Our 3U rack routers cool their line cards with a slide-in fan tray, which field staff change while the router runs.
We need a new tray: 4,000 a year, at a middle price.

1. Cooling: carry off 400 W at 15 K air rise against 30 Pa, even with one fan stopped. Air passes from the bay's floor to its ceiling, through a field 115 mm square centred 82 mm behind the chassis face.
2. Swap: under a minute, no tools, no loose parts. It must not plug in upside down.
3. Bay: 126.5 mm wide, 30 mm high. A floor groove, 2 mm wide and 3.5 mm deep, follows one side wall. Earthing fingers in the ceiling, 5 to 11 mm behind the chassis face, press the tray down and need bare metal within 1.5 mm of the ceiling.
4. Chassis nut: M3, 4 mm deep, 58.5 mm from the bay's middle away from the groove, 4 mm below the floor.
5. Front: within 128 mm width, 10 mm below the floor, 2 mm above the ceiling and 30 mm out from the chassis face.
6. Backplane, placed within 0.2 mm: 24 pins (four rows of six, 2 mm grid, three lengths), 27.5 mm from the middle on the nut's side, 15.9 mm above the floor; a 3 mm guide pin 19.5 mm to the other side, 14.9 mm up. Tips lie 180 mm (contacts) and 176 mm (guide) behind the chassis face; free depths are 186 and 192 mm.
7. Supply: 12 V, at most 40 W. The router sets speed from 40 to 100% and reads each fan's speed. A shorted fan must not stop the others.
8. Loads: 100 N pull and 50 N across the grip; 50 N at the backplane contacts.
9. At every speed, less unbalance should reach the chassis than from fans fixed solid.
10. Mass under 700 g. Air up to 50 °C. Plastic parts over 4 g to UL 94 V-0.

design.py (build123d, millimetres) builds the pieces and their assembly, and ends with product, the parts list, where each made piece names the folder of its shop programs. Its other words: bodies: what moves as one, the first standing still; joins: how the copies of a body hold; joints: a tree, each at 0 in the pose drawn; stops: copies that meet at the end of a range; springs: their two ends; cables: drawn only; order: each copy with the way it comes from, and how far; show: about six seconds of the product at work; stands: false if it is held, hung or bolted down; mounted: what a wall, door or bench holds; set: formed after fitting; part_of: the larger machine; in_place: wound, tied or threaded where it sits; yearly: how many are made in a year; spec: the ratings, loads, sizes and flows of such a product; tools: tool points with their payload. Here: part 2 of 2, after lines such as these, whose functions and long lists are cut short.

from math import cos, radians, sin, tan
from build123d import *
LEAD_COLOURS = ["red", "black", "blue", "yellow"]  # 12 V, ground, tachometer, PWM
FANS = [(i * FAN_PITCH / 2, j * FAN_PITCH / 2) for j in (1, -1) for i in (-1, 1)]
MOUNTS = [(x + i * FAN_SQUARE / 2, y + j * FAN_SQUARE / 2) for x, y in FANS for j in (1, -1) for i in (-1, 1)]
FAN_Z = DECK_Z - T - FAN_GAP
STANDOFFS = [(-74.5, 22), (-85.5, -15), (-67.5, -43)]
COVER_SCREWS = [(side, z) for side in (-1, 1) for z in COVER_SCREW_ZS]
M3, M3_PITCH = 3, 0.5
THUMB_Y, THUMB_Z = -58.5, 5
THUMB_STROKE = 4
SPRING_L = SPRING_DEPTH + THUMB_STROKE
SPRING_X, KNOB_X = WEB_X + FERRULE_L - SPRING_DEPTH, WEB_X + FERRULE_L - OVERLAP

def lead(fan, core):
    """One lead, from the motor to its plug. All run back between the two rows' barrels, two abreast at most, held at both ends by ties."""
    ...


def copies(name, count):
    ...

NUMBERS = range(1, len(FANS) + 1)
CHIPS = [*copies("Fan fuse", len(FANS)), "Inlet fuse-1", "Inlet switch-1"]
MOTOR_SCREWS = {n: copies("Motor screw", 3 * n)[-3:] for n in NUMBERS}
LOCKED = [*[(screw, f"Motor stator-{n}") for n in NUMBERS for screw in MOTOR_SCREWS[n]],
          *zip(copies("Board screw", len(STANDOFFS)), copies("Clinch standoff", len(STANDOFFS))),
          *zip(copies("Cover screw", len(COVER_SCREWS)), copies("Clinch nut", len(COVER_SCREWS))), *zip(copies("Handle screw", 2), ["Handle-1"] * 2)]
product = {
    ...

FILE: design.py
    "joins": [
        # Clinched: the sheet flows into a groove of each shank, and holds it both ways. Drawn plain, size on size
        *[[standoff, "Carrier-1", "press"] for standoff in copies("Clinch standoff", len(STANDOFFS))],
        *[[nut, "Front cover-1", "press"] for nut in copies("Clinch nut", len(COVER_SCREWS))],
        *[[mount, "Carrier-1", "snap"] for mount in copies("Fan mount", len(MOUNTS))],
        *[[mount, f"Fan frame-{n // 4 + 1}", "snap"] for n, mount in enumerate(copies("Fan mount", len(MOUNTS)))],
        *[[f"Impeller-{n}", f"Motor rotor-{n}", "glue"] for n in NUMBERS],  # epoxy between the ribs; then balanced, with putty inside the hub's rim
        *[[f"Hub label-{n}", f"Fan frame-{n}", "glue"] for n in NUMBERS],
        *[[f"Fan header-{n}", "Fan board-1", "solder"] for n in NUMBERS],
        *[[chip, "Fan board-1", "solder"] for chip in CHIPS],
        *[[f"Lead plug-{n}", f"Fan header-{n}", "snap"] for n in NUMBERS],
        ["Backplane connector-1", "Fan board-1", "solder"],
        *[[screw, nut, "glue"] for screw, nut in LOCKED],  # medium-strength thread lock, since the fans shake the tray
        *[[tie, "Carrier-1", "tie"] for tie in ["Cable tie-1", *copies("Lead tie", 2)]],
        ["Face plate-1", "Front cover-1", "weld"],  # spot welds
        ["Ferrule-1", "Face plate-1", "stake"],
        ["Thumb screw-1", "Knob-1", "press"],
        ["Thumb screw-1", "Knob-1", "stake"],
    ],
    "joints": [
        *[{"name": f"fan {n}", "type": "hinge", "on": "frame", "moves": f"rotor {n}", "at": [x, y, FAN_Z], "axis": [0, 0, -1]} for n, (x, y) in zip(NUMBERS, FANS)],
        # Out of the chassis the screw slides and turns freely; in the chassis's nut the two go together, a pitch a turn
        {"name": "lock", "type": "turn-slide", "on": "frame", "moves": "thumb screw", "at": [KNOB_X, THUMB_Y, THUMB_Z], "axis": [-1, 0, 0], "range": [0, THUMB_STROKE]},
    ],
    "stops": [{"joint": "lock.slide", "at": 0, "between": ["Thumb screw-1", "Ferrule-1"]},
              {"joint": "lock.slide", "at": THUMB_STROKE, "between": ["Knob-1", "Ferrule-1"]}],
    "springs": [{"copy": "Spring-1", "from": ["frame", [SPRING_X, THUMB_Y, THUMB_Z]], "to": ["thumb screw", [SPRING_X + SPRING_L, THUMB_Y, THUMB_Z]]}],
    "cables": [lead(fan, core) for fan in range(len(FANS)) for core in range(len(LEAD_COLOURS))],
    "order": [
        {"put": ["Carrier-1"]},
        {"put": copies("Clinch standoff", len(STANDOFFS)), "from": [0, 0, 1], "travel": 10},
        {"put": copies("Fan mount", len(MOUNTS)), "from": [0, 0, 1], "travel": 45},  # drawn trimmed, though the tails are cut only once the fans are on
        *[{"group": f"fan {n}", "steps": [
            {"put": [f"Fan frame-{n}"]},
            {"put": [f"Motor stator-{n}", f"Motor rotor-{n}"], "from": [0, 0, -1], "travel": 30},
            {"put": MOTOR_SCREWS[n], "from": [0, 0, 1], "travel": 10},
            {"put": [f"Impeller-{n}"], "from": [0, 0, -1], "travel": 30},
            {"put": [f"Hub label-{n}"], "from": [0, 0, 1], "travel": 10}]} for n in NUMBERS],
        *[{"put": [f"@fan {n}"], "from": [0, 0, -1], "travel": 40} for n in NUMBERS],
        {"group": "board", "steps": [
            {"put": ["Fan board-1"]},
            {"put": CHIPS, "from": [0, 0, -1], "travel": 10},
            {"put": [*copies("Fan header", len(FANS)), "Backplane connector-1", "Guide socket-1"], "from": [0, 0, -1], "travel": 10},
            {"put": ["Guide screw-1"], "from": [0, 0, 1], "travel": 10}]},
        {"put": ["@board"], "from": [0, 0, -1], "travel": 40},
        {"put": copies("Board screw", len(STANDOFFS)), "from": [0, 0, -1], "travel": 30},
        {"put": copies("Lead plug", len(FANS)), "from": [0, 0, -1], "travel": 25},  # fitted to the leads after these have passed the frame's window
        {"put": ["Cable tie-1", *copies("Lead tie", 2)], "in_place": "tied"},
        {"group": "front", "steps": [
            {"put": ["Front cover-1"]},
            {"put": ["Clinch nut-1", "Clinch nut-2"], "from": [0, 1, 0], "travel": 10},
            {"put": ["Clinch nut-3", "Clinch nut-4"], "from": [0, -1, 0], "travel": 10},
            {"put": ["Face plate-1"], "from": [1, 0, 0], "travel": 10},
            {"put": ["Ferrule-1"], "from": [1, 0, 0], "travel": 10},
            {"put": ["Spring-1"], "from": [1, 0, 0], "travel": 10},
            {"put": ["Knob-1"], "from": [1, 0, 0], "travel": 10},
            {"put": ["Thumb screw-1"], "from": [-1, 0, 0], "travel": 35},
            {"put": ["Handle-1"], "from": [1, 0, 0], "travel": 10},
            {"put": copies("Handle screw", 2), "from": [-1, 0, 0], "travel": 25}]},
        {"put": ["@front"], "from": [1, 0, 0], "travel": 30},
        {"put": ["Cover screw-1", "Cover screw-2"], "from": [0, -1, 0], "travel": 10},
        {"put": ["Cover screw-3", "Cover screw-4"], "from": [0, 1, 0], "travel": 10},
    ],
    "show": [{"move": {"lock.slide": THUMB_STROKE, "lock.turn": 360 * THUMB_STROKE / M3_PITCH}, "seconds": 1.5},
             {"move": {f"fan {n}": 2160 for n in NUMBERS}, "seconds": 3.5, "steady": True},
             {"move": {"lock.slide": 0, "lock.turn": 0}, "seconds": 1}],
    "stands": False, "mounted": ["Carrier-1"], "part_of": "rack router",
    "spec": {
        "volts": 12, "watts": 33.6, "grams": 600,
        "mates": [["Carrier-1", "fan 60 seat"], ["Fan frame-1", "fan 60"], ["Thumb screw-1", "M3"]],
        "swap": {"pull": [1, 0, 0], "grip": "Handle-1", "release": "lock", "tools": False, "undo": ["Thumb screw-1"]},
        "air": {"in": [0, 0, -1], "watts": 400, "rise": 15},
        "loads": [{"on": "Handle-1", "newtons": 100, "way": [1, 0, 0]}, {"on": "Handle-1", "newtons": 50, "way": [0, 0, -1]},
                  {"on": "Backplane connector-1", "newtons": 50, "way": [1, 0, 0]}, {"on": "Knob-1", "newtons": 50, "way": [1, 0, 0]}],
    },
}
